Owners of small milling machines and drill presses need to machine holes, flats and arcs at set angles, on faces that are themselves tilted. They need a tilting rotary table: a round work-holding face that turns under hand control, tilts from level to upright, and stays where it is set. It lives among chips, cutting oil and coolant, and one person lifts it on and off the machine. For arcs it is turned during the cut; for drilling it must stand still.

The maker is a small tool works with the usual turning, milling, grinding, gear-cutting, sheet-metal, welding and fitting equipment. Outside suppliers offer castings, forgings, mouldings, heat treatment, coatings and standard parts.

| Need | Target or limit |
|---|---|
| Volume | 3,000 a year |
| Work-holding face | At least 90 mm across; takes DIN 508 T-nuts, M6 x 8 |
| Face above machine table, level | 90 mm at most |
| Footprint on machine table | 180 x 150 mm at most |
| Fixing | Two M8 socket cap screws, 125 mm apart, reached with the face level |
| Mass | 7 kg at most |
| Rotation | Endless; read to 15 minutes of arc or finer |
| Rotary play | Can be reset to 10 minutes or less as it wears |
| Tilt | 0 to 90 degrees, a positive stop at each end; read to 2 degrees or finer |
| Load of work and cutter | 300 N |
| Cutting torque about the face's axis | 5 N m, without driving the hand control back |
| Hand force while turning against 2 N m | 20 N at most |
| Tilt holding | 300 N straight down at the face's centre, at any tilt, after a 100 N pull by hand |

---

**What the cut asks for**

Two cases size the product. The first is 5 N m of cutting torque, plus about 1 N m of bearing drag when the user cranks against it. The second is 300 N on the face, trying to swing the tilting part about its hinge. Reading is the third problem: 15 minutes of arc at a 50 mm radius is only 0.22 mm, too fine to set by pushing the table round.

**Low when level, clear when upright**

| Choice | Alternative | Why it loses |
|---|---|---|
| Hinge at one end of the body | Pivot under the table's centre | Even a 90 mm table needs the pivot 45 mm above a 12 mm base. A 17 mm table and a 13.5 mm lug radius above it make 87.5 mm, against 78 mm here |
| 36:1 worm drive | 72:1 at the same tooth size | The wheel would be 108 mm, wider than the table |
| Eccentric worm bush | Fixed gear centres | Wear could not be taken up |
| Ball bearing plus large journal | Journal alone | Its play of 0.05 mm would go straight into the centring |

The central pivot would load the tilt clamp less. I give that up for headroom.

The hinge lies 50 mm from the table's axis and 27 mm above the machine. A 15 mm cheek and a 12 mm ear carry it, either side of a body 100 mm wide. Level height is 16 mm to the body's underside, 45 mm of body and 17 mm of table: 78 mm. The body is 114.5 mm long, so bolts 125 mm apart fit just beyond its ends.

**Carrying the table**

The 100 mm table rests on the body's machined top almost out to its rim, so a downward load at the rim has support beneath it. Table and spindle are one piece. A 6002 bearing centres the spindle, and a 60 mm journal backs it up.

A retainer pulls against the bearing's inner ring and draws the table down with about 200 N. With the table upright, 300 N at the face acts 52 mm from the bearing and tips the table with 15.6 N m; the preload resists with only about 200 x 50 mm = 10 N m. The table can therefore tip slightly, until the journal takes up its play and shares the load. How far it tips has to be worked out, and whether the preload must rise above 15.6 N m / 50 mm = 312 N.

**Turning it by 10 minutes**

The wheel must pass through the 60 mm bore with the spindle. Thirty-six teeth of module 1.5 measure 57.2 mm over the tips; module 1.75 would need about 67 mm. One crank turn gives 10 degrees, and 60 dial marks divide that into 10 minute steps.

At the 27.1 mm pitch radius, 6 N m makes 221 N of tooth force. The 4.8 degree lead angle is below the friction angle of about 6 degrees at a coefficient of 0.1, so the worm should hold. Vibration can erode that margin, so a lock screw with a bronze pad is there to hold the table for drilling.

The wheel is hobbed straight across, without a throat, and at first touches the worm at a point. The estimated pressure there exceeds the bronze's yield. Each pair is therefore lapped until the flanks bear over 4 mm, and the worm has 0.25 mm of extra room at tip and root for this.

The worm shaft runs in a 50 mm long bush whose bore is 1 mm off centre. Turning the bush 6.3 degrees moves the worm 0.11 mm and closes the 0.08 mm backlash. A thrust nut sets end play separately.

**Holding the tilt by hand**

An M8 clamp passes through an arc slot 25 mm from the hinge. With the table level it sits 10 degrees above the hinge, 31 mm over the machine table, which leaves room for a 59 mm sliding bar. The bar reaches 49 mm, so 100 N at its very tip gives 4.9 N m. With a greased thread that is 4.9 / (0.14 x 8 mm) = 4.4 kN. Two friction faces at 0.15 hold 2 x 0.15 x 4.4 kN x 25 mm = 33 N m. In cutting oil, at 0.1, they hold 22 N m.

A downward load at the table's centre asks for 300 x 51 mm = 15 N m at most, and the head's own weight adds some 2 to 3 N m. A 39 mm bar, reaching 29 mm, would hold only 13 N m in oil, 5 N m too little. Pushed to its middle, the 59 mm bar turns clear of the machine table by about 1.7 mm. Separate screws stop the body at 0 and 90 degrees.

**Pieces at 3,000 a year**

| Pieces | Material | Process | What it asks of the shape |
|---|---|---|---|
| Cradle, body | Cast iron | Sand cast, machined, painted | Draft, fillets, 2 mm of stock on fitting faces |
| Table | Cast iron | Sand cast, turned, milled, top ground | Journal and underside in one setting; slots open at both ends |
| Worm wheel | Phosphor bronze | Turned, broached, hobbed, lapped | Hob run-out beside the hub |
| Worm shaft | C45 | Turned, induction hardened, ground | Grinding relief, a neck between worm and shoulder |
| Eccentric bush | Cast iron bar | Turned, offset bore reamed | Standard 12 mm bore |
| Hinge shaft | C45 | Turned, ground, blackened | Lead-in chamfers |
| Handwheel, handle, dial, thrust nut, retainer, clamp bar | Free-cutting steel | Turned; dial chromed, rest blackened | Plain diameters, chamfers |
| Bush holder | Free-cutting steel | Milled from flat bar, zinc plated | Rounded corners |
| Tilt clamp, lock screw | 42CrMo4 | Turned from hexagon bar, zinc plated | Stock sizes across flats |
| Lock pad | Phosphor bronze | Turned | Chamfered ends |
| Scale, pointer | Stainless 304 | Laser cut; scale rolled and engraved | One 0.8 mm thickness |

Bearing, oilers, key, thrust washer, O-ring, standard screws and nuts, and plain washers are bought.

**Building from the spindle outwards**

1. Lap each worm with its wheel, wash them and keep them paired. Fit jam screw, key and wheel to the spindle.
2. Press oilers and bearing into the body. Lower in the spindle, draw up the retainer to 1 N m of drag, and lock its screw with the jam screw.
3. Wind in the worm; fit holder and bush, and set the mesh. Add thrust washer, thrust nut, dial and handwheel.
4. Tighten the end nut and check the 0.03 mm end play again, because the nut shifts it. Screw in the handle hand-tight, and fit lock pad and lock screw.
5. Hinge the head in the cradle, set the stops, then fit scale, pointer and tilt clamp.

**Against the brief**

The model that follows still lacks the hinge spring and the clamp change asked for below; its release waits for both.

| Target | Verdict |
|---|---|
| 3,000 a year | Not shown: processes suit it, but lapping time is not costed and must be worked out |
| Face and T-nuts | Met: 100 mm, 8.1 mm slots |
| Height | Met: 78 mm |
| Footprint | Met: 159 x 128 mm; handwheel and tilt clamp overhang it |
| Fixing | Met: 125 mm; the rear bolt's axis is 4 mm behind the body, and half a 6 mm key takes 3.5 mm |
| Mass | To be tested: estimated 6.2 kg |
| Rotation and reading | Met: endless, 10 minute marks |
| Rotary play | To be tested all round; 0.03 mm end play alone gives 4 minutes |
| Tilt | Met: stops at 0 and 90 degrees, marks each degree |
| 300 N load | To be tested, with the table level and upright |
| 5 N m, no back-driving | To be tested after lapping |
| Hand force | To be tested: estimated 15 N greased at the handle, over 20 N there if friction reaches 0.15, which would call for a longer crank; 12 N greased at the rim |
| Tilt holding | Not met with a whole hand, which pulls about 30 mm from the clamp's axis: estimated 13 N m when oily, up to 18 N m needed. A pull at the bar's very tip gives 22 N m oily, about 33 N m dry. To be tested once the clamp is changed |
| Still for drilling | Not shown: the lock screw's tightening torque and grip have to be worked out, then tested |
| Chips, oil, coolant | Not shown: only the ball bearing has seals, and table and cut faces are bare iron; sealing of the worm drive and rust protection have to be worked out |

These weak spots remain. A 300 N load at the far rim needs over 30 N m of tilt holding, and a sideways one at the face's centre, at half tilt, 300 x 71 mm = 21 N m, which leaves almost nothing of the oily clamp's 22 N m for the head's own weight; for both the user must put a spanner on the clamp. Even for a load at the centre, the oily clamp needs its 100 N at 41 mm or more, so the bar must be pulled within 8 mm of its tip. A whole hand pulls nearer 30 mm, so before release the clamp's slot must move from 25 mm to at least 34 mm from the hinge, in a larger cheek; a much longer bar would strike the machine table. Nothing counterbalances the head when the clamp is slack. It can drop on fingers, so a disc spring on the hinge shaft must add drag: at least 1.5 x 3 = 4.5 N m, even oily, for the bare head. The share for work has to be worked out, and so has a way to load the spring once the head is in, for the ear stands only 0.2 mm off the body. The journal's play can reach 0.095 mm across its tolerances, so centring relies on the ball bearing. With the table level, the crank handle passes 8.5 mm above the machine table, so fingers need care unless the wheel overhangs the edge. The handle therefore unscrews by hand and the rim is knurled, so that the wheel can be turned over the machine table with 15 x 24.5 / 31.5 = 12 N. Finger and thumb tighten the handle by its knurled root with about 2 x 20 N x 0.4 x 5 mm = 0.08 N m; a hand sliding round it drags with only 15 N x 0.3 x 5 mm = 0.02 N m, so it stays in. Regripping may mark arcs, so for those the wheel must overhang the edge and keep its handle.

design.py (build123d, millimetres) builds the pieces and their assembly, and ends with product, the parts list, where each made piece names the folder of its shop programs. Its other words: bodies: what moves as one, the first standing still; joins: how the copies of a body hold; joints: a tree, each at 0 in the pose drawn; after: joints that move first; holds_by: the pair that keeps a setting, or hand, or load; stops: copies that meet at the end of a range; couples: gears, screws, belts and cables; order: each copy with the way it comes from, and how far; show: about six seconds of the product at work; stands: false if it is held, hung or bolted down; mounted: what a wall, door or bench holds; comes_out: pulls right out; carries: the load of its use; yearly: how many are made in a year; spec: the ratings, loads, sizes and flows of such a product; tolerances: datums, sizes and fits that matter, by piece. Part 1 of 2:

FILE: design.py
"""Tilting rotary table, 100 mm: a 36:1 worm drive in a body that tilts 90 degrees in a cast cradle."""
from math import acos, asin, cos, degrees, pi, radians, sin, tan

from build123d import *


STOCK, DRAFT, CAST_R, EDGE_R = 2, 1.5, 3, 2  # castings: machining stock, draft, inside and outside radii
PLAY, PUSH_FIT, PRESS_FIT, END_PLAY, CHAMFER, LEAD_IN = 0.03, 0.01, 0.02, 0.03, 0.5, 1  # the play of a fit comes off the shaft
PITCH = {3: 0.5, 4: 0.7, 5: 0.8, 6: 1, 8: 1.25, 10: 1.5, 12: 1}  # ISO threads, coarse but for M12, with their drills
TAP_DRILL, CLEAR, DRILL_POINT = {3: 2.5, 4: 3.3, 5: 4.2, 6: 5, 8: 6.8, 12: 11}, {3: 3.4, 4: 4.5, 5: 5.5, 6: 6.6}, 140
TICK_D, TICK_DEEP, TICK_LONG, TICK_SHORT = 1, 0.15, 5.5, 3.5  # ticks on rim and dial are round flutes
GRUB, GRUB_L, SMALL_GRUB, SMALL_GRUB_L = 5, 8, 4, 6
FLAT_W, GRUB_GROOVE_W, GRUB_SEAT = 7, 5.2, 1  # seats of the grub screws on shafts

# Cradle
BASE_H, BASE_R = 12, 8
BASE_SIDE = [(-88, 20), (-68, 66), (-50, 49), (32, 49), (55, 20), (71, 7)]  # half the outline
BOLT_X, BOLT_PITCH = -67.5, 125  # a key reaches both bolts past the level body
BOLT_D, BOLT_SEAT_D, BOLT_SEAT_Z = 10, 17, 5.5  # for ISO 4762 M8 screws on ISO 7089 washers
HINGE_X, HINGE_Z, HINGE_D, TILT = -50, 27, 12, 90
CHEEK_R, CHEEK_T, CHEEK_LEFT, EAR_R, EAR_T = 35, 15, -70, 21, 12  # the tall cheek, and the low one or ear
CLAMP_R, SLOT_W, SLOT_START, SLOT_END = 25, 9, 10, 100  # starts high enough for the clamp's bar to turn
REST_X, REST_W, REST_L = 38, 12, 24  # pad under the level body
STOP_M, STOP_L, STOP_PROUD, UPRIGHT_STOP = 6, 12, 1, (-64, -46)  # stop screws, set from below to 0 and 90 degrees
SIDE_PLAY, SPOT_D, SPOT_Z = 0.2, 8, 46

# Body: its origin is on the table's axis, in its top face
BODY_TOP, BODY_H, BODY_HALF, BODY_R, BODY_END, BODY_DRAFT = 61, 45, 50, 51, -63.5, 1.1
NOTCH_HALF, NOTCH_ROOF, BLEND_R, BLEND_FROM, BLEND_ARC = 32, 8, 7, -77, 82
NOTCH_X, HEEL_X = -39, -17  # the gap between the lugs, and the deeper part round the hinge, end here
POCKET_D, POCKET_DEEP, RECESS_D, RECESS_DEEP, FAR_PAD_X = 56, 30, 40, 9, -24
BOSS_FACE, BOSS_NEAR, BOSS_FAR = 50, -14, 55
OILER_D, OILER_L, OILER_SUNK, OIL_D, OIL_RING_R, OIL_RING_DEEP, BUSH_OIL_AT = 6, 6, 0.5, 3, 39, 1, 43  # DIN 3410 F oilers
MARK_ANGLE, MARK_L, MARK_DEEP = 195, 3, 0.4  # the rim is read here

# Table: the same origin
TABLE_D, TABLE_H, TABLE_POSE, RIM_TICKS = 100, 17, -33, 72
THROAT, UNDERCUT_W, UNDERCUT_H, SLOT_DEEP, SLOT_CHAMFER = 8.1, 14.5, 6.5, 13, 1.2  # takes DIN 508 T-nuts M6 x 8
RING_D, RING_STEP, RINGS, RING_DEEP, CENTRE_D = 27.5, 15, 5, 1, 6
CENTRE_DEEP, JOURNAL_D, JOURNAL_L, JOURNAL_PLAY = 12, 60, 11, 0.05
GROOVE_W, GROOVE_DEEP = 4.2, 1  # its 45 degree flanks push the lock pad back when the table is lifted out
SEAT_D, KEY_W, KEY_L, KEY_DEEP, KEY_Z = 20, 6, 14, 3.5, -20  # DIN 6885 key
SPIGOT_D, BEARING_D, BEARING_W, INNER_RING_D, BALL_D = 15, 32, 9, 20.4, 4.8  # ball bearing 6002
SNAP_RING_D, SNAP_RING_T, SNAP_RING_Z = 36.7, 1.1, 3.2  # its ISO 464 snap ring
RETAINER_D, RETAINER_T, RETAINER_M, RETAINER_SCREW_L, SUNK_HEAD_D = 20, 5, 6, 16, 13.44
DRAW_GAP, JAM_L = 0.7, 6  # the retainer stands clear of the spindle and draws the table down on the body

# Worm drive: places along the worm count from the middle of the mesh
MODULE, TEETH, FLANK, BACKLASH, CENTRES = 1.5, 36, 20, 0.08, 36
WHEEL_W, HUB_D, KEYWAY_TO = 10, 32, 12.8
LAP_FEED = 0.25  # room at the worm's tip and root, for it goes so much deeper as the pair is lapped
WORM_D, WORM_L, NECK_D, NECK_L, NECK_R, THRUST_L, SHAFT_D, UNDERCUT_R = 18, 24, 13, 5, 1, 3, 12, 0.5
WORM_Z, WORM_ANGLE, CRANK_POSE = -23, 25, -25
BUSH_D, ECCENTRIC, BORE_END = 24, 1, -14
VEE_W, VEE_DEEP = 3, 1.4  # its grub screw bears on both flanks of this groove
HOLDER_W, HOLDER_H, HOLDER_T, HOLDER_R = 38, 38, 10, 2
HOLDER_M, HOLDER_SCREW_L, HOLDER_HOLES, HEAD_SEAT_D, HEAD_SEAT_DEEP = 4, 12, [(13.5, -13.5), (-13.5, 13.5)], 8, 4.5
THRUST_WASHER_D, THRUST_WASHER_T = 24, 1.5  # ISO 6525
THRUST_NUT_D, THRUST_NUT_L, PILOT_L, TAKE_UP = 25, 17, 5, 2
COLLAR_L, DIAL_D, DIAL_L, DIAL_TICKS = 10, 35, 18, 60
KNURL_D, KNURL_L, KNURL_TEETH, KNURL_DEEP = 38, 6, 120, 0.3
DIAL_GRUB_Z = 9
HANDWHEEL_D, HANDWHEEL_T, HANDWHEEL_R, RING_HUB_D, RING_HUB_L, CRANK_R = 63, 15, 2, 39, 7, 24.5
HANDLE_L, HANDLE_ROOT_D, HANDLE_TIP_D, HANDLE_TIP_R, HANDLE_M = 28, 10, 7.5, 2, 5
GRIP_L, GRIP_TEETH, GRIP_DEEP, HANDLE_TEETH = 10, 115, 0.4, 30  # knurls on the handwheel's rim and the handle's root
STUD_L, NUT_M, NUT_THREAD_L, NUT_WASHER_T, KEY_WAY_IN = 12, 10, 19, 2, 14

# Table lock, tilt clamp, tilt scale
LOCK_ANGLE, LOCK_Z, LOCK_POSE, LOCK_AF, LOCK_HEAD = -42, -6, 15, 10, 10
LOCK_NECK_L, DRIVER_SLOT_W, DRIVER_SLOT_DEEP = 6, 1.5, 3
LOCK_M, LOCK_L, PAD_D, PAD_L, PAD_EDGE = 6, 18, 4.8, 10, 0.5
CLAMP_AF, CLAMP_HEAD, DOME_H, CLAMP_POSE = 21, 19, 7, 75  # tightened by its bar, drawn out; for heavy cuts, by a spanner
CLAMP_M, CLAMP_L, CLAMP_PLAIN, CLAMP_FACE_D, CLAMP_FACE_H = 8, 30, 11, 12, 0.5
WASHER_T, CLAMP_SLACK = 1.6, 72
BAR_D, BAR_L, BAR_OUT, BAR_Z, BAR_HOLE = 7.5, 59, 38.5, 8.5, 7.6  # the bar slides; its hole has one size right through
O_RING_D, O_RING_CORD, O_RING_GROOVE_W = 7, 1.5, 2  # its friction keeps the bar where it is pushed
STRIP_T, STRIP_W, STRIP_LEFT, STRIP_CORNER = 0.8, 14, -68, 1.5
LINE_VEE, LINE_L = 60, {10: 6, 5: 5.5, 1: 4}  # degree lines: their angle, and their length by the step that they mark
PAN_M, PAN_L, PAN_WASHER_T, TOP_SCREW_X = 3, 6, 0.5, -62
POINTER_X, POINTER_Z, POINTER_L = -5.5, 32.5, 10
STRIP_FOOT, FOOT_SCREW_Z = 8, 13
POINTER_SIDE = [(4, 4), (-1, 4), (-7, 2), (-POINTER_L, 0.15)]  # from its screw

# Places worked out from the sizes
CHEEK_Y, EAR_Y = -BODY_HALF - CHEEK_T, BODY_HALF + SIDE_PLAY
EAR_GRUB_Y, HINGE_L = BODY_HALF + EAR_T / 2, CHEEK_T + 2 * BODY_HALF + EAR_T
HINGE_GROOVE_AT, STRIP_Y = EAR_GRUB_Y - CHEEK_Y, -BODY_HALF - SIDE_PLAY - STRIP_W / 2
UPRIGHT_Z, REST_Z = HINGE_Z + BODY_END - HINGE_X, BODY_TOP - BODY_H
STOPS = [(REST_X, 0, REST_Z), (*UPRIGHT_STOP, UPRIGHT_Z)]
PIVOT_Z, HEEL_Z, LUG_R = HINGE_Z - BODY_TOP, UPRIGHT_Z - BODY_TOP, HINGE_X - BODY_END
BEARING_Z = RECESS_DEEP - BODY_H - SNAP_RING_Z
SPINDLE_L, SEAT_END = -BEARING_Z - DRAW_GAP, WORM_Z - WHEEL_W / 2 - 1
HUB_TOP, HUB_GRUB_Z = -JOURNAL_L - WORM_Z, (WHEEL_W / 2 - JOURNAL_L - WORM_Z) / 2
GROOVE_R = (JOURNAL_D - JOURNAL_PLAY) / 2 - GROOVE_DEEP
LEAD_ANGLE = degrees(asin(MODULE / WORM_D))
LEAD = round(pi * MODULE / cos(radians(LEAD_ANGLE)), 2)
WHEEL_R = MODULE * TEETH / cos(radians(LEAD_ANGLE)) / 2
WORM_R = CENTRES - WHEEL_R
WORM_TIP, WORM_ROOT = WORM_R + MODULE - LAP_FEED, WORM_R - 1.25 * MODULE - LAP_FEED
ROOT_W = LEAD / 2 - 2 * (WORM_R - WORM_ROOT) * tan(radians(FLANK))
WORM_PHASE = ((WORM_ANGLE + 90 - TABLE_POSE) * TEETH - 90 + CRANK_POSE) / 360 % 1 * LEAD  # a groove meets a tooth
BUSH_TURN = degrees(asin(BACKLASH / 2 / tan(radians(FLANK)) / ECCENTRIC))  # turned so far, the bush takes up all backlash
NECK_AT, BUSH_AT = (WORM_L + NECK_L) / 2, WORM_L / 2 + NECK_L + THRUST_L
COLLAR_AT, COLLAR_D = BOSS_FACE + HOLDER_T, DIAL_D - 2 * ECCENTRIC
THRUST_NUT_AT = COLLAR_AT + COLLAR_L + END_PLAY + THRUST_WASHER_T
HANDWHEEL_AT, HANDWHEEL_L, HANDWHEEL_GRUB_Z = THRUST_NUT_AT + THRUST_NUT_L, RING_HUB_L + HANDWHEEL_T, RING_HUB_L + HANDWHEEL_T / 2
DIAL_AT, NUT_AT = (COLLAR_AT + COLLAR_L + HANDWHEEL_AT - DIAL_L) / 2, HANDWHEEL_AT + HANDWHEEL_L
JOURNAL_END, SEAT_AT, THREAD_AT = THRUST_NUT_AT + PILOT_L - TAKE_UP, HANDWHEEL_AT - TAKE_UP, NUT_AT - TAKE_UP
SHAFT_END, DIAL_GROOVE_Z = THREAD_AT + NUT_THREAD_L, DIAL_AT + DIAL_GRUB_Z - THRUST_NUT_AT
BOLTS, RIM_DEEP = (BOLT_X, BOLT_X + BOLT_PITCH), CHEEK_T + 0.5
RING_RADII, MARK_R = [(RING_D + k * RING_STEP) / 2 for k in range(RINGS)], TABLE_D / 2 + 0.5
BUSH_SEAT_L, LOCK_THREAD_L = BOSS_FACE - BUSH_AT + 2, BODY_R - GROOVE_R - PAD_L + 3 * PITCH[LOCK_M]
CLAMP_IN, PAN_IN = CLAMP_L - WASHER_T - CHEEK_T, PAN_L - PAN_WASHER_T - STRIP_T
HOLDER_SCREW_IN, RETAINER_IN = HOLDER_SCREW_L - HOLDER_T + HEAD_SEAT_DEEP, RETAINER_SCREW_L - RETAINER_T - DRAW_GAP
SPINDLE_THREAD_L, OILER_SEAT = RETAINER_IN + JAM_L + 4 * PITCH[RETAINER_M], OILER_SUNK + OILER_L
BAR_TO_MIDDLE, O_RING_GROOVE_D = (CLAMP_AF - BAR_L) / 2 + BAR_OUT, O_RING_D + 2 * O_RING_CORD
CLAMP_OFF, DOME_D = WASHER_T + PITCH[CLAMP_M] * CLAMP_SLACK / 360, CLAMP_AF + 4
DOME_R = (DOME_D**2 / 4 + DOME_H**2) / (2 * DOME_H)
POINTER_POSE = degrees(asin((POINTER_Z - HINGE_Z) / POINTER_L))
POINTER_OUTLINE = POINTER_SIDE + [(x, -y) for x, y in POINTER_SIDE[::-1]]
UP = (Align.CENTER, Align.CENTER, Align.MIN)


def polar(r, angle):
    return r * cos(radians(angle)), r * sin(radians(angle))


# The axes of worm and lock in the body: z runs outward, x points up
WORM = Plane((*polar(CENTRES, WORM_ANGLE + 90), WORM_Z), (0, 0, 1), (*polar(1, WORM_ANGLE), 0))
LOCK = Plane((0, 0, LOCK_Z), (0, 0, 1), (*polar(1, LOCK_ANGLE), 0))
BOSS = WORM.location * Pos(ECCENTRIC, 0, BOSS_FACE)
TABLE_OILER = Pos(BODY_R, 0, LOCK_Z) * Rot(Y=90)
BUSH_OILER = Rot(Z=WORM_ANGLE) * Pos(BUSH_OIL_AT, CENTRES)
OIL_WAYS = [(BUSH_OILER, -WORM_Z - BUSH_D / 2), (TABLE_OILER, BODY_R - GROOVE_R),
            (Pos(OIL_RING_R, 0), -LOCK_Z), (Pos(polar(OIL_RING_R, WORM_ANGLE + 90)), -WORM_Z - WORM_D / 2)]
CHEEK = Plane((HINGE_X, CHEEK_Y, HINGE_Z), (1, 0, 0), (0, -1, 0))
CLAMP_AT = CHEEK.from_local_coords(polar(CLAMP_R, SLOT_START))
SCALE = CHEEK.offset(SIDE_PLAY - CHEEK_T).location
SCALE_SCREWS = [Pos(TOP_SCREW_X, STRIP_Y, HINGE_Z + CHEEK_R), Pos(HINGE_X + CHEEK_R, STRIP_Y, FOOT_SCREW_Z) * Rot(Y=90)]
KEY_SEAT = Plane((SEAT_D / 2 - KEY_DEEP, 0, KEY_Z), (0, 0, 1), (1, 0, 0))
HANDWHEEL_GRUB = Pos(-HANDWHEEL_D / 2, 0, HANDWHEEL_GRUB_Z) * Rot(Y=-90)
BAR_SEAT = Pos(Z=BAR_Z) * Rot(X=-90)


def half_section(*points):
    """The face to revolve about z, from its (radius, z) corners."""
    return Plane.XZ * Face(Wire.make_polygon(points))


def land(d, z0, z1, c0=CHAMFER, c1=CHAMFER):
    """Corners of a diameter that runs from z0 up to z1, with a chamfer at each end (negative in a bore)."""
    return list(dict.fromkeys([(d / 2 - c0, z0), (d / 2, z0 + abs(c0)), (d / 2, z1 - abs(c1)), (d / 2 - c1, z1)]))


def relief(m, neck=2):
    """Diameter and width of the groove in which a thread ends."""
    return m - 1.5 * PITCH[m], max(neck, 2 * PITCH[m])


def stud(m, length, neck=2):
    """Corners of a thread that hangs from z = 0, from its tip up to its relief."""
    d, w = relief(m, neck)
    return [(0, -length), *land(m, -length, -w, (m - d) / 2, 0), *land(d, -w, 0, 0, 0)]


def groove(d, z, width, deep, edge=CHAMFER):
    """Corners of a groove in diameter d, with its middle at z and chamfered edges."""
    z0, z1 = z - width / 2, z + width / 2
    return [*land(d, z0 - d, z0, 0, edge)[1:], *land(d - 2 * deep, z0, z1, 0, 0), *land(d, z1, z1 + d, edge, 0)[:-1]]


def vee(r, z, deep):
    """Corners of a vee groove at radius r in the face z, from the outside in."""
    return [(r + deep, z), (r, z - deep), (r - deep, z)]


SPINDLE_SIDE = [*land(SPIGOT_D - PUSH_FIT, -SPINDLE_L, SEAT_END, c1=0), *land(SEAT_D - PUSH_FIT, SEAT_END, -JOURNAL_L, c1=0),
                *land(JOURNAL_D - JOURNAL_PLAY, -JOURNAL_L, 0, c1=0)]
LOCK_HEAD_SIDE = land(LOCK_AF + 2, 0, LOCK_HEAD, 0.7, 0.7)
CLAMP_SIDE = [*land(CLAMP_M, -CLAMP_L, 0, LEAD_IN, 0), *land(CLAMP_FACE_D, 0, CLAMP_FACE_H, 0, 0),
              *land(DOME_D, CLAMP_FACE_H, CLAMP_HEAD - DOME_H, 2.2, 0)]


def point(d):
    """How far a drill's point runs ahead of its full diameter."""
    return d / 2 / tan(radians(DRILL_POINT / 2))


def drilled(d, deep, pilot, beyond):
    """A blind hole down from z = 0, whose pilot drill goes on beyond it."""
    end = -deep - beyond
    with BuildPart() as hole:
        revolve(half_section((0, end - point(pilot)), *land(pilot, end, -deep, 0, 0), *land(d, -deep, 0, 0, 0), (0, 0)))
    return hole.part


def tapped(m, engaged):
    """The blind thread for a screw that goes in so far."""
    return drilled(m, engaged + 2 * PITCH[m], TAP_DRILL[m], 3 * PITCH[m])


def flutes(d, count, long_every):
    """The ticks round a diameter, rising from z = 0."""
    return [Pos(polar((d + TICK_D) / 2 - TICK_DEEP, 360 * k / count))
            * Solid.make_cylinder(TICK_D / 2, TICK_SHORT if k % long_every else TICK_LONG) for k in range(count)]


def cheek(left, left_r, r, y0, y1):
    """A cast upright from y0 to y1, whose back is round about the hinge."""
    right = HINGE_X + r + (HINGE_Z + STOCK) * tan(radians(DRAFT))
    with BuildPart() as upright:
        with BuildSketch(Plane.XZ.offset(-y1)) as side:
            with Locations((left, -STOCK)):
                Trapezoid(right - left, STOCK + HINGE_Z + r, 90 - DRAFT, align=Align.MIN)
            fillet(side.vertices().group_by(Axis.Y)[-1].sort_by(Axis.X)[0], left_r)
            fillet(side.vertices().group_by(Axis.Y)[-1].sort_by(Axis.X)[-1], r)
        extrude(amount=y1 - y0)
        draft(upright.faces().filter_by(Axis.Y), Plane.XY, DRAFT)
        fillet([e for e in upright.edges().filter_by(Axis.Y, reverse=True) if e.center().Z > 0], EDGE_R)
    return upright.part


def cradle_casting():
    with BuildPart() as casting:
        with BuildSketch(Plane.XY.offset(-STOCK)) as plan:
            Polygon(*[(x, -y) for x, y in BASE_SIDE], *BASE_SIDE[::-1], align=None)
            fillet(plan.vertices(), BASE_R)
        extrude(amount=STOCK + BASE_H, taper=DRAFT)
        fillet(casting.edges().group_by(Axis.Z)[-1], EDGE_R)
        add([cheek(CHEEK_LEFT, CAST_R, CHEEK_R + STOCK, CHEEK_Y - 2 * STOCK, 2 * STOCK - BODY_HALF),
             cheek(HINGE_X - EAR_R - 1, EAR_R - 1, EAR_R, BODY_HALF - 2 * STOCK, BODY_HALF + EAR_T + 1)])
        fillet(casting.edges(Select.NEW).filter_by_position(Axis.Z, 0, HINGE_Z), CAST_R)
        with BuildSketch(Plane((REST_X, 0, BASE_H))):
            SlotOverall(REST_L, REST_W, rotation=90)
        extrude(amount=REST_Z - STOP_PROUD + STOCK - BASE_H, taper=DRAFT)
        fillet(casting.edges(Select.LAST).group_by(Axis.Z)[0], CAST_R)
    return casting.part


def make_cradle():
    with BuildPart() as cradle:
        add(cradle_casting())
        split(bisect_by=Plane.XY)
        split(bisect_by=Plane.XZ.offset(-CHEEK_Y), keep=Keep.BOTTOM)
        # The cheeks' inner faces, and the top of the pad
        with BuildSketch(Plane((HINGE_X, SIDE_PLAY / 2, UPRIGHT_Z - STOP_PROUD))):
            Rectangle(3 * CHEEK_R, BODY_HALF + EAR_Y)
        with BuildSketch(Plane((REST_X, 0, REST_Z - STOP_PROUD))):
            Circle(REST_L)
        extrude(amount=BODY_TOP, mode=Mode.SUBTRACT)
        # The rim under the scale, and the clamp's slot
        with BuildSketch(CHEEK):
            Rectangle(3 * CHEEK_R, 3 * CHEEK_R)
            with Locations((-CHEEK_R, -CHEEK_R)):
                RectangleRounded(4 * CHEEK_R, 4 * CHEEK_R, CHEEK_R, mode=Mode.SUBTRACT)
            SlotArc(Edge.make_circle(CLAMP_R, start_angle=SLOT_START, end_angle=SLOT_END), SLOT_W)
        extrude(amount=-RIM_DEEP, mode=Mode.SUBTRACT)
        with Locations(CHEEK):
            Hole(HINGE_D / 2)
        with Locations(*[(x, 0, REST_Z) for x in BOLTS]):
            CounterBoreHole(BOLT_D / 2, BOLT_SEAT_D / 2, REST_Z - BOLT_SEAT_Z)
        with Locations(*STOPS):
            Hole(STOP_M / 2)
        with Locations(*SCALE_SCREWS):
            add(tapped(PAN_M, PAN_IN), mode=Mode.SUBTRACT)
        with Locations((HINGE_X, EAR_GRUB_Y, HINGE_Z)):
            Cylinder(GRUB / 2, EAR_R, align=UP, mode=Mode.SUBTRACT)
        with Locations((HINGE_X, EAR_GRUB_Y, SPOT_Z)):
            Cylinder(SPOT_D / 2, EAR_R, align=UP, mode=Mode.SUBTRACT)
    return cradle.part

def body_casting():
    end, side = BODY_END - STOCK - 1, BODY_HALF + STOCK + 1
    with BuildPart() as casting:
        with BuildSketch(Plane.XY.offset(STOCK)) as plan:
            Circle(BODY_R)
            Polygon((0, side), (end, side), (end, -side), (4, -side), (12, 2 - BODY_HALF), align=None)
            with Locations(polar(BOSS_NEAR, WORM_ANGLE + 90)):  # the worm's boss
                Rectangle(BOSS_FACE + STOCK + 1, BOSS_FAR - BOSS_NEAR, WORM_ANGLE, align=Align.MIN)
            fillet(plan.vertices(), EDGE_R)
        extrude(amount=HEEL_Z - 2 * STOCK, taper=BODY_DRAFT)
        with BuildSketch(Plane.XZ):
            with Locations((HEEL_X - 1, -BODY_H - STOCK)):
                Trapezoid(2 * BODY_R, 2 * STOCK, 30, align=(Align.MIN, Align.MAX))
        extrude(amount=2 * BODY_R, both=True, mode=Mode.SUBTRACT)
        # The round end's lower edge is blended
        with BuildSketch(Plane.XZ.rotated((0, 0, BLEND_FROM))):
            with Locations((BODY_HALF - BLEND_R, BLEND_R - BODY_H - STOCK)):
                Rectangle(2 * BLEND_R, 2 * BLEND_R, align=(Align.MIN, Align.MAX))
                Circle(BLEND_R + 0.5, mode=Mode.SUBTRACT)
        revolve(revolution_arc=BLEND_ARC, mode=Mode.SUBTRACT)
        # The gap between the hinge lugs
        with BuildSketch(Plane((NOTCH_X - NOTCH_HALF, 0, -NOTCH_ROOF))):
            Rectangle(2 * NOTCH_HALF, 2 * NOTCH_HALF)
        gap = extrude(amount=-BODY_H, taper=-DRAFT, mode=Mode.PRIVATE).solid()
        add(gap.fillet(CAST_R, gap.faces().sort_by(Axis.X)[-1].edges().sort_by(Axis.Z)[1:]), mode=Mode.SUBTRACT)
    return casting.part

def gear_pocket():
    """The cored room for the worm wheel, running on above the body as its print."""
    with BuildPart() as pocket:
        with BuildSketch(Plane.XY.offset(STOCK)):
            Circle(POCKET_D / 2)
        extrude(amount=POCKET_DEEP, both=True, taper=DRAFT)
        fillet(pocket.edges().group_by(Axis.Z)[0], CAST_R)
    return pocket.part


def make_body():
    with BuildPart() as body:
        with BuildSketch(Plane.XZ.offset(BODY_HALF)) as side:
            with Locations((BODY_END, -BODY_H)):
                Rectangle(3 * BODY_R, BODY_H, align=Align.MIN)
            with Locations((BODY_END, HEEL_Z)):
                Rectangle(HEEL_X - BODY_END, -HEEL_Z, align=Align.MIN)
            fillet(side.vertices().sort_by_distance((BODY_END, HEEL_Z))[0], LUG_R)
        extrude(amount=-3 * BODY_R)
        add(body_casting(), mode=Mode.INTERSECT)
        with Locations((FAR_PAD_X, BODY_HALF)):
            Box(BODY_R, BODY_R, 3 * BODY_H, align=(Align.MAX, Align.MIN, Align.CENTER), mode=Mode.SUBTRACT)
        split(bisect_by=WORM.offset(BOSS_FACE), keep=Keep.BOTTOM)
        # One bore for journal and wheel, the ball bearing's seat in line with it, and the retainer's recess
        CounterBoreHole((BEARING_D - PRESS_FIT) / 2, JOURNAL_D / 2, POCKET_DEEP)
        with Locations((0, 0, -BODY_H)):
            Hole(RECESS_D / 2, RECESS_DEEP)
        with Locations(BOSS):
            add(drilled(BUSH_D, BUSH_SEAT_L, BUSH_D - 0.5, BOSS_FACE - BUSH_SEAT_L - BORE_END), mode=Mode.SUBTRACT)
            with Locations(*HOLDER_HOLES):
                add(tapped(HOLDER_M, HOLDER_SCREW_IN), mode=Mode.SUBTRACT)
        with Locations(LOCK.offset(BODY_R)):
            add(drilled(LOCK_M, LOCK_THREAD_L, TAP_DRILL[LOCK_M], PAD_L), mode=Mode.SUBTRACT)
        # One oiler feeds the bush; the other the journal and a ring under the table, which drains onto the worm
        with Locations(BUSH_OILER, TABLE_OILER):
            add(drilled(OILER_D, OILER_SEAT, OILER_D, 0), mode=Mode.SUBTRACT)
        for at, deep in OIL_WAYS:
            add(at * drilled(OIL_D, deep, OIL_D, 0), mode=Mode.SUBTRACT)
        revolve(half_section(*vee(OIL_RING_R, 0, OIL_RING_DEEP)), mode=Mode.SUBTRACT)
        with Locations(Plane.XZ.offset(BODY_HALF)):
            with Locations((HINGE_X, PIVOT_Z)):
                Hole(HINGE_D / 2)
            with Locations((CLAMP_AT.X, CLAMP_AT.Z - BODY_TOP)):
                add(tapped(CLAMP_M, CLAMP_IN), mode=Mode.SUBTRACT)
            with Locations((POINTER_X, POINTER_Z - BODY_TOP)):
                add(tapped(PAN_M, PAN_IN), mode=Mode.SUBTRACT)
        with BuildSketch():
            with PolarLocations(MARK_R, 1, MARK_ANGLE):
                SlotCenterToCenter(MARK_L, TICK_D)
        extrude(amount=-MARK_DEEP, mode=Mode.SUBTRACT)
    return body.part


def make_table():
    with BuildPart() as table:
        rings = [corner for r in RING_RADII[::-1] for corner in vee(r, TABLE_H, RING_DEEP)]
        lock_groove = groove(JOURNAL_D - JOURNAL_PLAY, LOCK_Z, GROOVE_W, GROOVE_DEEP, GROOVE_DEEP)
        revolve(half_section((0, -SPINDLE_L), *SPINDLE_SIDE[:-1], *lock_groove, SPINDLE_SIDE[-1], *land(TABLE_D, 0, TABLE_H), *rings, (0, TABLE_H)))
        with BuildSketch(Plane.XZ, Plane.YZ):
            floor, lip = TABLE_H - SLOT_DEEP, TABLE_H - SLOT_DEEP + UNDERCUT_H
            side = [*land(UNDERCUT_W, floor, lip, 0, 0), *land(THROAT, lip, TABLE_H, 0, -SLOT_CHAMFER)]
            Polygon(*side, *[(-x, z) for x, z in side[::-1]], align=None)
        extrude(amount=TABLE_D, both=True, mode=Mode.SUBTRACT)
        with Locations((0, 0, floor)):
            add(drilled(CENTRE_D, CENTRE_DEEP, CENTRE_D - 0.2, 2), mode=Mode.SUBTRACT)
        with Locations(Pos(Z=-SPINDLE_L) * Rot(X=180)):  # open to the centre hole, for the jam screw's key
            CounterBoreHole(TAP_DRILL[RETAINER_M] / 2, RETAINER_M / 2, SPINDLE_THREAD_L)
        with BuildSketch(KEY_SEAT):
            SlotOverall(KEY_L, KEY_W)
        extrude(amount=KEY_W, mode=Mode.SUBTRACT)
        add(flutes(TABLE_D, RIM_TICKS, 2), mode=Mode.SUBTRACT)
    return table.part


def flank(r):
    """Half the angle of a wheel tooth at radius r."""
    pitch_angle, angle = radians(FLANK), acos(min(1, WHEEL_R * cos(radians(FLANK)) / r))
    return degrees((LEAD / 2 - BACKLASH) / 2 / WHEEL_R + tan(pitch_angle) - pitch_angle - tan(angle) + angle)


def make_worm_wheel():
    radii = [WHEEL_R - 1.25 * MODULE, WHEEL_R - 0.2 * MODULE, WHEEL_R + MODULE]
    twist = degrees(WHEEL_W / 2 * tan(radians(LEAD_ANGLE)) / WHEEL_R)
    with BuildSketch() as teeth:
        with BuildLine():
            for at in range(0, 360, 360 // TEETH):
                rise, fall = ([polar(r, at + side * flank(r)) for r in radii] for side in (-1, 1))
                ThreePointArc(*rise)
                Line(rise[-1], fall[-1])
                ThreePointArc(*fall)
                Line(fall[0], polar(radii[0], at + 360 / TEETH - flank(radii[0])))
        make_face()
    with BuildPart() as wheel:
        # Helical teeth, drawn as hobbed: lapping with the worm hollows each flank over 4 mm in place of a throat
        loft([Pos(Z=side * WHEEL_W / 2) * Rot(Z=side * twist) * teeth.face() for side in (-1, 1)], ruled=True)
        revolve(half_section((0, WHEEL_W / 2), *land(HUB_D, WHEEL_W / 2, HUB_TOP, 0), (0, HUB_TOP)))
        revolve(half_section((0, -WHEEL_W / 2), *land(SEAT_D, -WHEEL_W / 2, HUB_TOP, 0, -CHAMFER), (0, HUB_TOP)), mode=Mode.SUBTRACT)
        Box(KEYWAY_TO, KEY_W, HUB_D, align=(Align.MIN, Align.CENTER, Align.CENTER), mode=Mode.SUBTRACT)
        with Locations(Pos(Z=HUB_GRUB_Z) * Rot(Y=-90)):
            Cylinder(SMALL_GRUB / 2, HUB_D, align=UP, mode=Mode.SUBTRACT)
    return wheel.part


def make_retainer():
    with BuildPart() as retainer:
        revolve(half_section((0, -RETAINER_T), *land(RETAINER_D, -RETAINER_T, 0), (0, 0)))
        CounterSinkHole(CLEAR[RETAINER_M] / 2, SUNK_HEAD_D / 2, counter_sink_angle=90)
    return retainer.part


def make_worm_shaft():
    d, seat, end, outside = SHAFT_D - PLAY, NUT_M - PLAY, WORM_L / 2, WORM_TIP + 0.2
    mouth = ROOT_W / 2 + (outside - WORM_ROOT) * tan(radians(FLANK))
    gap = half_section((WORM_ROOT, -ROOT_W / 2), (outside, -mouth), (outside, mouth), (WORM_ROOT, ROOT_W / 2))
    turn = sweep(gap, Helix(LEAD, LEAD, WORM_ROOT), is_frenet=True)
    with BuildPart() as shaft:
        revolve(half_section((0, -end), *land(2 * WORM_TIP, -end, end, MODULE, 0), *land(NECK_D, end, NECK_AT, 0, 0), (0, NECK_AT)))
        fillet(shaft.edges().filter_by(GeomType.CIRCLE).sort_by_distance((0, 0, end))[0], NECK_R)
        for k in range(-4, 3):
            add(Pos(Z=WORM_PHASE + k * LEAD) * turn, mode=Mode.SUBTRACT)
        revolve(half_section((0, NECK_AT), *land(NECK_D, NECK_AT, end + NECK_L, 0, 0), *land(2 * WORM_TIP, end + NECK_L, BUSH_AT, 0),
                             *land(d, BUSH_AT, JOURNAL_END, 0), *[(r, JOURNAL_END - z) for r, z in stud(SHAFT_D, SEAT_AT - JOURNAL_END)[:0:-1]],
                             *land(seat, SEAT_AT, THREAD_AT, 0), *[(r, THREAD_AT - z) for r, z in stud(NUT_M, NUT_THREAD_L)[::-1]]))
        fillet(shaft.edges().filter_by(GeomType.CIRCLE).sort_by_distance((0, 0, end + NECK_L - 1))[0], NECK_R)
        with Locations((0, 0, BUSH_AT + UNDERCUT_R)):  # run-out for the grinding wheel
            Torus(d / 2, UNDERCUT_R, mode=Mode.SUBTRACT)
        with Locations((GRUB_SEAT - seat, 0, HANDWHEEL_AT + HANDWHEEL_GRUB_Z)):
            Box(seat, seat, FLAT_W, mode=Mode.SUBTRACT)
    return shaft.part


def make_eccentric_bush():
    """Its origin is under its collar. Turning it moves the worm into the wheel."""
    d, end = BUSH_D - PLAY, BUSH_AT - COLLAR_AT
    with BuildPart() as bush:
        revolve(half_section((0, end), *land(d, end, 0)[:2], *groove(d, BUSH_OIL_AT - COLLAR_AT, OIL_D, OIL_RING_DEEP),
                             *groove(d, -HOLDER_T / 2, VEE_W, VEE_DEEP, VEE_DEEP), (d / 2, 0), *land(COLLAR_D, 0, COLLAR_L), (0, COLLAR_L)))
        with Locations((-ECCENTRIC, 0)):
            Hole(SHAFT_D / 2)
        with Locations(Pos(Z=BUSH_OIL_AT - COLLAR_AT) * Rot(Y=90)):
            Cylinder(OIL_D / 2, BUSH_D, align=UP, mode=Mode.SUBTRACT)
        with Locations(Pos(Z=COLLAR_L) * Rot(X=180)):  # the dial is read here
            add(flutes(COLLAR_D, 1, 1), mode=Mode.SUBTRACT)
    return bush.part


def make_bush_holder():
    with BuildPart() as holder:
        with BuildSketch():
            RectangleRounded(HOLDER_H, HOLDER_W, HOLDER_R)
        extrude(amount=HOLDER_T)
        with Locations((0, 0, HOLDER_T)):
            CounterSinkHole(BUSH_D / 2, BUSH_D / 2 + CHAMFER, counter_sink_angle=90)
            with Locations(*HOLDER_HOLES):
                CounterBoreHole(CLEAR[HOLDER_M] / 2, HEAD_SEAT_D / 2, HEAD_SEAT_DEEP)
        with Locations(Pos(Z=HOLDER_T / 2) * Rot(Y=90)):
            Cylinder(GRUB / 2, HOLDER_H, align=UP, mode=Mode.SUBTRACT)
    return holder.part


def make_thrust_nut():
    """It sets the worm's end play and carries the dial; the end nut clamps the handwheel against it, which locks it."""
    d = THRUST_NUT_D - PLAY
    with BuildPart() as nut:
        ends = land(d, 0, THRUST_NUT_L)
        revolve(half_section((0, 0), *ends[:2], *groove(d, DIAL_GROOVE_Z, GRUB_GROOVE_W, GRUB_SEAT), *ends[2:], (0, THRUST_NUT_L)))
        Hole(SHAFT_D / 2)
    return nut.part


def make_dial():
    """One tick is 10 minutes of the table."""
    with BuildPart() as dial:
        revolve(half_section(*land(DIAL_D, 0, DIAL_L - KNURL_L, 0.3, 0), *land(KNURL_D, DIAL_L - KNURL_L, DIAL_L),
                             (THRUST_NUT_D / 2, DIAL_L), (THRUST_NUT_D / 2, 0)))
        with BuildSketch(Plane.XY.offset(DIAL_L)):  # the rim's straight knurl
            with PolarLocations(KNURL_D / 2 + KNURL_DEEP / 2, KNURL_TEETH):
                RegularPolygon(1.5 * KNURL_DEEP, 4)
        extrude(amount=-KNURL_L, mode=Mode.SUBTRACT)
        add(flutes(DIAL_D, DIAL_TICKS, DIAL_TICKS * TEETH // 360), mode=Mode.SUBTRACT)
        with Locations(Pos(Z=DIAL_GRUB_Z) * Rot(Y=-90)):
            Cylinder(SMALL_GRUB / 2, DIAL_D, align=UP, mode=Mode.SUBTRACT)
    return dial.part


def make_handwheel():
    with BuildPart() as wheel:
        revolve(half_section(*land(RING_HUB_D, 0, RING_HUB_L, c1=0), *land(HANDWHEEL_D, RING_HUB_L, HANDWHEEL_L, 0, 0),
                             (NUT_M / 2, HANDWHEEL_L), (NUT_M / 2, 0)))
        fillet(wheel.edges().filter_by(GeomType.CIRCLE).group_by(SortBy.RADIUS)[-1], HANDWHEEL_R)
        with BuildSketch(Plane.XY.offset(HANDWHEEL_GRUB_Z)):  # the rim's straight knurl, for turning without the handle
            with PolarLocations(HANDWHEEL_D / 2 + GRIP_DEEP / 2, GRIP_TEETH):
                RegularPolygon(1.5 * GRIP_DEEP, 4)
        extrude(amount=GRIP_L / 2, both=True, mode=Mode.SUBTRACT)
        with Locations((CRANK_R, 0)):
            Hole(HANDLE_M / 2)
        with Locations(HANDWHEEL_GRUB):
            CounterBoreHole(GRUB / 2, CLEAR[GRUB] / 2, KEY_WAY_IN, HANDWHEEL_D / 2)
    return wheel.part


def make_handle():
    with BuildPart() as handle:
        revolve(half_section(*stud(HANDLE_M, STUD_L), *land(HANDLE_ROOT_D, 0, KNURL_L + 1, c1=0),
                             (HANDLE_TIP_D / 2, HANDLE_L), (0, HANDLE_L)))
        fillet(handle.edges().filter_by(GeomType.CIRCLE).sort_by(Axis.Z)[-1], HANDLE_TIP_R)
        with BuildSketch():  # knurled at its root, to be unscrewed by hand
            with PolarLocations(HANDLE_ROOT_D / 2 + KNURL_DEEP / 2, HANDLE_TEETH):
                RegularPolygon(1.5 * KNURL_DEEP, 4)
        extrude(amount=KNURL_L, mode=Mode.SUBTRACT)
    return handle.part


def make_lock_screw():
    with BuildPart() as screw:
        revolve(half_section(*stud(LOCK_M, LOCK_L, LOCK_NECK_L), *LOCK_HEAD_SIDE, (0, LOCK_HEAD)))
        with BuildSketch():
            RegularPolygon(LOCK_AF / 2, 6, major_radius=False)
        extrude(amount=LOCK_L, both=True, mode=Mode.INTERSECT)
        with Locations((0, 0, LOCK_HEAD)):
            Box(DRIVER_SLOT_W, 2 * LOCK_AF, 2 * DRIVER_SLOT_DEEP, mode=Mode.SUBTRACT)
    return screw.part


def make_lock_pad():
    with BuildPart() as pad:
        revolve(half_section((0, 0), *land(PAD_D, 0, PAD_L, PAD_EDGE, PAD_EDGE), (0, PAD_L)))
    return pad.part


def make_hinge_shaft():
    d = HINGE_D - PLAY
    with BuildPart() as shaft:
        ends = land(d, 0, HINGE_L, LEAD_IN, LEAD_IN)
        revolve(half_section((0, 0), *ends[:2], *groove(d, HINGE_GROOVE_AT, GRUB_GROOVE_W, GRUB_SEAT), *ends[2:], (0, HINGE_L)))
    return shaft.part

def make_tilt_clamp():
    with BuildPart() as clamp:
        with BuildSketch(Plane.XZ):
            with BuildLine():
                side = Polyline((0, CLAMP_HEAD), (0, -CLAMP_L), *CLAMP_SIDE)
                RadiusArc(side @ 0, side @ 1, DOME_R)
            make_face()
        revolve()
        with BuildSketch():
            RegularPolygon(CLAMP_AF / 2, 6, major_radius=False)
        extrude(amount=CLAMP_L, both=True, mode=Mode.INTERSECT)
        with Locations(BAR_SEAT):
            Hole(BAR_HOLE / 2)
            Cylinder(O_RING_GROOVE_D / 2, O_RING_GROOVE_W, mode=Mode.SUBTRACT)
    return clamp.part


def make_clamp_bar():
    with BuildPart() as bar:
        revolve(half_section((0, 0), *land(BAR_D, 0, BAR_L), (0, BAR_L)))
    return bar.part


def line_length(degree):
    return next(length for step, length in LINE_L.items() if degree % step == 0)


def make_tilt_scale():
    """Its origin is on the hinge, in the edge that faces the body; z points away from the body."""
    outer, left, foot = CHEEK_R + STRIP_T, STRIP_LEFT - HINGE_X, STRIP_FOOT - HINGE_Z
    with BuildPart() as strip:
        with BuildSketch():
            with Locations((-CHEEK_R, -CHEEK_R)):
                RectangleRounded(2 * (CHEEK_R + outer), 2 * (CHEEK_R + outer), outer)
                RectangleRounded(4 * CHEEK_R, 4 * CHEEK_R, CHEEK_R, mode=Mode.SUBTRACT)
            with Locations((left, foot)):
                Rectangle(2 * outer, 2 * outer, align=Align.MIN, mode=Mode.INTERSECT)
        extrude(amount=STRIP_W)
        ends = strip.faces().sort_by(Axis.X)[0].edges() + strip.faces().sort_by(Axis.Y)[0].edges()
        chamfer(ends.filter_by(Axis.Z, reverse=True), STRIP_CORNER)
        with Locations(*[SCALE.inverse() * screw for screw in SCALE_SCREWS]):
            Hole(CLEAR[PAN_M] / 2, 2 * STRIP_T)
        for length in LINE_L.values():
            with BuildSketch():
                with Locations([Rot(Z=k) * Pos(outer - TICK_DEEP, 0) for k in range(TILT + 1) if line_length(k) == length]):
                    Polygon((0, 0), *[polar(2 * TICK_DEEP, side * LINE_VEE / 2) for side in (-1, 1)], align=None)
            extrude(amount=length, mode=Mode.SUBTRACT)
    return strip.part

def make_pointer():
    with BuildPart() as pointer:
        with BuildSketch():
            Polygon(*POINTER_OUTLINE, align=None)
        extrude(amount=STRIP_T)
        Hole(CLEAR[PAN_M] / 2)
    return pointer.part


def make_key():
    with BuildPart() as key:
        with BuildSketch():
            SlotOverall(KEY_L, KEY_W)
        extrude(amount=KEY_W)
    return key.part


def make_bearing():
    """The inner ring with its row of balls, and the outer ring with its seals and snap ring."""
    balls = Pos(Z=BEARING_W / 2) * Solid.make_torus((SPIGOT_D + BEARING_D) / 4, BALL_D / 2)
    with BuildPart() as inner:
        add([make_washer(SPIGOT_D, INNER_RING_D, BEARING_W), balls])
    with BuildPart() as outer:
        add(make_washer(INNER_RING_D + 0.5, BEARING_D, BEARING_W))
        add(Pos(Z=SNAP_RING_Z - SNAP_RING_T) * make_washer(BEARING_D, SNAP_RING_D, SNAP_RING_T))
        add(balls, mode=Mode.SUBTRACT)
    return inner.part, outer.part


def make_oiler():
    with BuildPart() as oiler:
        revolve(half_section((0, -OILER_L), *land(OILER_D + PRESS_FIT, -OILER_L, 0, c1=0.2), (1.5, 0), (0, -1.5)))
        with Locations((0, 0, -1.5)):
            Sphere(1.5)
    return oiler.part


def make_socket_screw(m, length, key, head):
    """A standard screw; head: its corners from the shank up."""
    top = head[-1][1]
    with BuildPart() as screw:
        revolve(half_section((0, -length), *land(m, -length, 0, 0.12 * m)[:2], *head, (0, top)))
        with BuildSketch(Plane.XY.offset(top)):
            RegularPolygon(key / 2, 6, major_radius=False)
        extrude(amount=-m / 2, mode=Mode.SUBTRACT)
    return screw.part


def make_pan_screw():
    with BuildPart() as screw:
        revolve(half_section((0, -PAN_L), *land(PAN_M, -PAN_L, 0, 0.35, 0), *land(5.6, 0, 2.4, 0, 0), (0, 2.4)))
        fillet(screw.edges().filter_by(GeomType.CIRCLE).sort_by(Axis.Z)[-1], 1.3)
        with BuildSketch(Plane.XZ, Plane.YZ):  # the cross recess
            Polygon((-0.5, 0.7), (0.5, 0.7), (1.7, 2.5), (-1.7, 2.5), align=None)
        extrude(amount=0.35, both=True, mode=Mode.SUBTRACT)
    return screw.part


def make_washer(bore, d, thick):
    with BuildPart() as washer:
        Cylinder(d / 2, thick, align=UP)
        Hole(bore / 2)
    return washer.part


def make_lock_nut(m, af, hexagon_h, h):
    with BuildPart() as nut:
        with BuildSketch():
            RegularPolygon(af / 2, 6, major_radius=False)
        extrude(amount=h)
        revolve(half_section((0, 0), *land(af + 3, 0, hexagon_h, 1.6, 1.6), *land(af - 1, hexagon_h, h, 0, 1.1), (0, h)), mode=Mode.INTERSECT)
        Hole(m / 2)
    return nut.part


if __name__ == "__main__":
    grub = make_socket_screw(GRUB, GRUB_L, 2.5, [(GRUB / 2, 0)])
    small_grub = make_socket_screw(SMALL_GRUB, SMALL_GRUB_L, 2, [(SMALL_GRUB / 2, 0)])
    stop_screw = make_socket_screw(STOP_M, STOP_L, 3, [(STOP_M / 2, 0)])
    jam_screw = make_socket_screw(RETAINER_M, JAM_L, 3, [(RETAINER_M / 2, 0)])
    cap_screw = make_socket_screw(HOLDER_M, HOLDER_SCREW_L, 3, [(HOLDER_M / 2, 0), *land(7, 0, 4, 0, 0.4)])
    sunk_head = [(RETAINER_M / 2, (RETAINER_M - SUNK_HEAD_D) / 2), (SUNK_HEAD_D / 2, 0)]
    sunk_screw = make_socket_screw(RETAINER_M, RETAINER_SCREW_L, 4, sunk_head)
    pan_screw, pan_washer = make_pan_screw(), make_washer(3.2, 7, PAN_WASHER_T)
    inner_ring, outer_ring = make_bearing()
    body = Pos(Z=BODY_TOP)
    table, crank = body * Rot(Z=TABLE_POSE), body * WORM.location * Rot(Z=CRANK_POSE)
    spindle_end = table * Pos(Z=BEARING_Z - RETAINER_T) * Rot(X=180)
    holder, lock = body * BOSS, body * LOCK.location
    slot = Pos(CLAMP_AT) * Rot(X=90)
    clamp = slot * Pos(Z=CLAMP_OFF) * Rot(Z=CLAMP_POSE)
    pointer = Pos(POINTER_X, -BODY_HALF, POINTER_Z) * Rot(90, 0, POINTER_POSE)
    on_shaft, on_bush, on_nut = ((d - PLAY) / 2 - GRUB_SEAT for d in (NUT_M, BUSH_D, THRUST_NUT_D))
    assembly = Compound(children=[
        Location() * make_cradle(),  # Cradle-1
        CHEEK.location * Rot(X=180) * make_hinge_shaft(),  # Hinge shaft-1
        Pos(HINGE_X, EAR_GRUB_Y, HINGE_Z + (HINGE_D - PLAY) / 2 - GRUB_SEAT + GRUB_L) * grub,  # Grub screw-1
        *[Pos(x, y, z - STOP_L) * Rot(X=180) * stop_screw for x, y, z in STOPS],  # Stop screw, thread lock
        SCALE * make_tilt_scale(),  # Tilt scale-1
        pointer * make_pointer(),  # Pointer-1
        *[at * Pos(Z=STRIP_T) * pan_washer for at in (*SCALE_SCREWS, pointer)],  # Small washer
        *[at * Pos(Z=STRIP_T + PAN_WASHER_T) * pan_screw for at in (*SCALE_SCREWS, pointer)],  # Pan screw
        body * make_body(),  # Body-1
        *[body * at * Pos(Z=-OILER_SUNK) * make_oiler() for at in (BUSH_OILER, TABLE_OILER)],  # Oiler
        table * make_table(),  # Table-1
        table * KEY_SEAT.location * make_key(),  # Key-1
        table * Pos(Z=WORM_Z) * make_worm_wheel(),  # Worm wheel-1
        table * Pos(-(SEAT_D - PUSH_FIT) / 2 - SMALL_GRUB_L, 0, WORM_Z + HUB_GRUB_Z) * Rot(Y=-90) * small_grub,  # Small grub screw-1
        table * Pos(Z=BEARING_Z) * inner_ring,  # Bearing inner ring-1
        table * Pos(Z=BEARING_Z) * outer_ring,  # Bearing outer ring-1
        spindle_end * make_retainer(),  # Retainer-1
        spindle_end * sunk_screw,  # Retainer screw, thread lock-1
        spindle_end * Pos(Z=-RETAINER_SCREW_L - JAM_L) * Rot(X=180) * jam_screw,  # Jam screw-1
        holder * make_bush_holder(),  # Bush holder-1
        *[holder * Pos(x, y, HOLDER_T - HEAD_SEAT_DEEP) * cap_screw for x, y in HOLDER_HOLES],  # Holder screw
        holder * Pos(Z=HOLDER_T) * make_eccentric_bush(),  # Eccentric bush-1
        holder * Pos(on_bush + GRUB_L, 0, HOLDER_T / 2) * Rot(Y=90) * grub,  # Grub screw-2
        crank * make_worm_shaft(),  # Worm shaft-1
        crank * Pos(Z=THRUST_NUT_AT - THRUST_WASHER_T) * make_washer(SHAFT_D + 0.1, THRUST_WASHER_D, THRUST_WASHER_T),  # Thrust washer-1
        crank * Pos(Z=THRUST_NUT_AT) * make_thrust_nut(),  # Thrust nut-1
        crank * Pos(Z=DIAL_AT) * make_dial(),  # Dial-1
        crank * Pos(-on_nut - SMALL_GRUB_L, 0, DIAL_AT + DIAL_GRUB_Z) * Rot(Y=-90) * small_grub,  # Small grub screw-2
        crank * Pos(Z=HANDWHEEL_AT) * make_handwheel(),  # Handwheel-1
        crank * Pos(-on_shaft - GRUB_L, 0, HANDWHEEL_AT + HANDWHEEL_GRUB_Z) * Rot(Y=-90) * grub,  # Grub screw-3
        crank * Pos(CRANK_R, 0, NUT_AT) * make_handle(),  # Handle-1
        crank * Pos(Z=NUT_AT) * make_washer(10.5, 20, NUT_WASHER_T),  # End washer-1
        crank * Pos(Z=NUT_AT + NUT_WASHER_T) * make_lock_nut(NUT_M, 16, 8.4, 11.4),  # End nut-1
        lock * Pos(Z=GROOVE_R) * make_lock_pad(),  # Lock pad-1
        lock * Pos(Z=GROOVE_R + PAD_L + LOCK_L) * Rot(Z=LOCK_POSE) * make_lock_screw(),  # Lock screw-1
        slot * make_washer(8.4, 16, WASHER_T),  # Clamp washer-1
        clamp * make_tilt_clamp(),  # Tilt clamp-1
        clamp * BAR_SEAT * Torus((O_RING_D + O_RING_CORD) / 2, O_RING_CORD / 2),  # Bar friction ring-1
        clamp * BAR_SEAT * Pos(Z=BAR_TO_MIDDLE - BAR_L / 2) * make_clamp_bar(),  # Clamp bar-1
    ])


def made(name, material, finish, *threads, **more):
    return name, {"folder": name.lower().replace(" ", "_"), "material": material, "finish": finish, "threads": threads, **more}


def thread(m, length, place=Location(), male=True):
    """A thread that runs down the z axis of its place."""
    return {"male": male, "d": m, "pitch": PITCH[m], "from": place.position, "to": (place * Pos(Z=-length)).position}


def put(copies, way, travel, **more):
    return {"put": copies.split(" + "), "from": way, "travel": travel, **more}


IRON, STEEL, STRIP = "cast iron", "free-cutting steel 11SMnPb30", "stainless steel 304"
BRONZE, ALLOY = "phosphor bronze", "alloy steel 42CrMo4"  # the bronze bar is bought hard-drawn, the alloy quenched and tempered
BEARING = {"bought": "ball bearing with snap ring 6002-2RS NR", "material": "bearing steel 100Cr6", "finish": "steel"}
CUTTING_TORQUE = 5  # N m on the table
ABOVE, BELOW, FRONT, RIGHT = (0, 0, 1), (0, 0, -1), (0, -1, 0), (1, 0, 0)
OUT, MESH = WORM.z_dir, WORM.origin + (0, 0, BODY_TOP)
KEY_SIDE, GRUB_SIDE = Vector(polar(1, TABLE_POSE)), Vector(BELOW).rotate(Axis((0, 0, 0), OUT), CRANK_POSE)
BAR_WAY = Vector(BELOW).rotate(Axis.Y, -CLAMP_POSE)

product = {
    "name": "Tilting rotary table",
    "yearly": 3000,
    "pieces": {
        **dict([
            # Cradle and body are painted where they stay as cast; their cut faces and the table are bright iron
            made("Cradle", IRON, "#34353d paint"),
            made("Body", IRON, "steel", thread(LOCK_M, LOCK_THREAD_L, LOCK.offset(BODY_R).location, False),
                 thread(CLAMP_M, CLAMP_IN + 2 * PITCH[CLAMP_M], Pos(CLAMP_AT + (0, CHEEK_T, -BODY_TOP)) * Rot(X=90), False),
                 inside="#34353d paint"),
            made("Table", IRON, "steel"),
            made("Worm wheel", BRONZE, "bronze"),
            made("Retainer", STEEL, "blackened steel"),
            made("Worm shaft", "steel C45", "steel", thread(SHAFT_D, SEAT_AT - JOURNAL_END, Pos(Z=SEAT_AT))),
            made("Thrust nut", STEEL, "blackened steel", thread(SHAFT_D, THRUST_NUT_L - PILOT_L, Pos(Z=THRUST_NUT_L), False)),
            made("Eccentric bush", IRON, "cast iron"),
            made("Bush holder", STEEL, "zinc steel"),
            made("Dial", STEEL, "chrome"),
            made("Handwheel", STEEL, "blackened steel", thread(HANDLE_M, HANDWHEEL_T, Pos(CRANK_R, 0, HANDWHEEL_L), False)),
            made("Handle", STEEL, "blackened steel", thread(HANDLE_M, STUD_L)),
            made("Lock screw", ALLOY, "zinc steel", thread(LOCK_M, LOCK_L - LOCK_NECK_L, Pos(Z=-LOCK_NECK_L))),
            made("Lock pad", BRONZE, "bronze"),
            made("Hinge shaft", "steel C45", "blackened steel"),
            made("Tilt clamp", ALLOY, "zinc steel", thread(CLAMP_M, CLAMP_L - CLAMP_PLAIN, Pos(Z=-CLAMP_PLAIN))),
            made("Clamp bar", STEEL, "blackened steel"),
            made("Tilt scale", STRIP, "stainless steel"),
            made("Pointer", STRIP, "stainless steel"),
        ]),
        "Key": {"bought": f"parallel key DIN 6885 A {KEY_W} x {KEY_W} x {KEY_L}", "material": "steel C45", "finish": "steel"},
        "Bearing inner ring": BEARING,
        "Bearing outer ring": BEARING,
        "Thrust washer": {"bought": f"thrust washer ISO 6525 {SHAFT_D} x {THRUST_WASHER_D} x {THRUST_WASHER_T}",
                          "material": "sintered bronze", "finish": "bronze"},
        "Oiler": {"bought": f"ball oiler DIN 3410 F {OILER_D} x {OILER_L}", "material": "brass C360", "finish": "brass"},
        "Bar friction ring": {"bought": f"ORING {O_RING_D}x{O_RING_CORD}", "material": "rubber NBR"},
        "Stop screw, thread lock": {"bought": f"ISO4026 M{STOP_M}x{STOP_L}"},
        "Jam screw": {"bought": f"ISO4026 M{RETAINER_M}x{JAM_L}"},
        "Grub screw": {"bought": f"ISO4026 M{GRUB}x{GRUB_L}"},
        "Small grub screw": {"bought": f"ISO4026 M{SMALL_GRUB}x{SMALL_GRUB_L}"},
        "Holder screw": {"bought": f"ISO4762 M{HOLDER_M}x{HOLDER_SCREW_L}"},
        "Retainer screw, thread lock": {"bought": f"ISO10642 M{RETAINER_M}x{RETAINER_SCREW_L}"},
        "Pan screw": {"bought": f"ISO7045 M{PAN_M}x{PAN_L}", "finish": "zinc steel"},
        "Small washer": {"bought": f"ISO7089 M{PAN_M}", "finish": "zinc steel"},
        "Clamp washer": {"bought": f"ISO7089 M{CLAMP_M}", "finish": "blackened steel"},
        "End washer": {"bought": f"ISO7089 M{NUT_M}", "finish": "blackened steel"},
        "End nut": {"bought": f"ISO10511 M{NUT_M}"},
    },
    "bodies": {
        "cradle": ["Cradle-1"],
        "body": ["Body-1", "Pointer-1", "Small washer-3", "Pan screw-3", "Bush holder-1", "Holder screw-1", "Holder screw-2",
                 "Grub screw-2", "Oiler-1", "Oiler-2", "Bearing outer ring-1",
                 "Lock pad-1", "Clamp washer-1"],  # pad and washer come free when their screws are slack
        "bush": ["Eccentric bush-1"],
        "table": ["Table-1", "Key-1", "Worm wheel-1", "Small grub screw-1", "Bearing inner ring-1", "Retainer-1",
                  "Retainer screw, thread lock-1", "Jam screw-1"],
        "crank": ["Worm shaft-1", "Thrust washer-1", "Thrust nut-1", "Handwheel-1", "Grub screw-3", "Handle-1", "End washer-1", "End nut-1"],
        "dial": ["Dial-1", "Small grub screw-2"],
        "lock": ["Lock screw-1"],
        "clamp": ["Tilt clamp-1", "Bar friction ring-1"],
        "bar": ["Clamp bar-1"],
    },
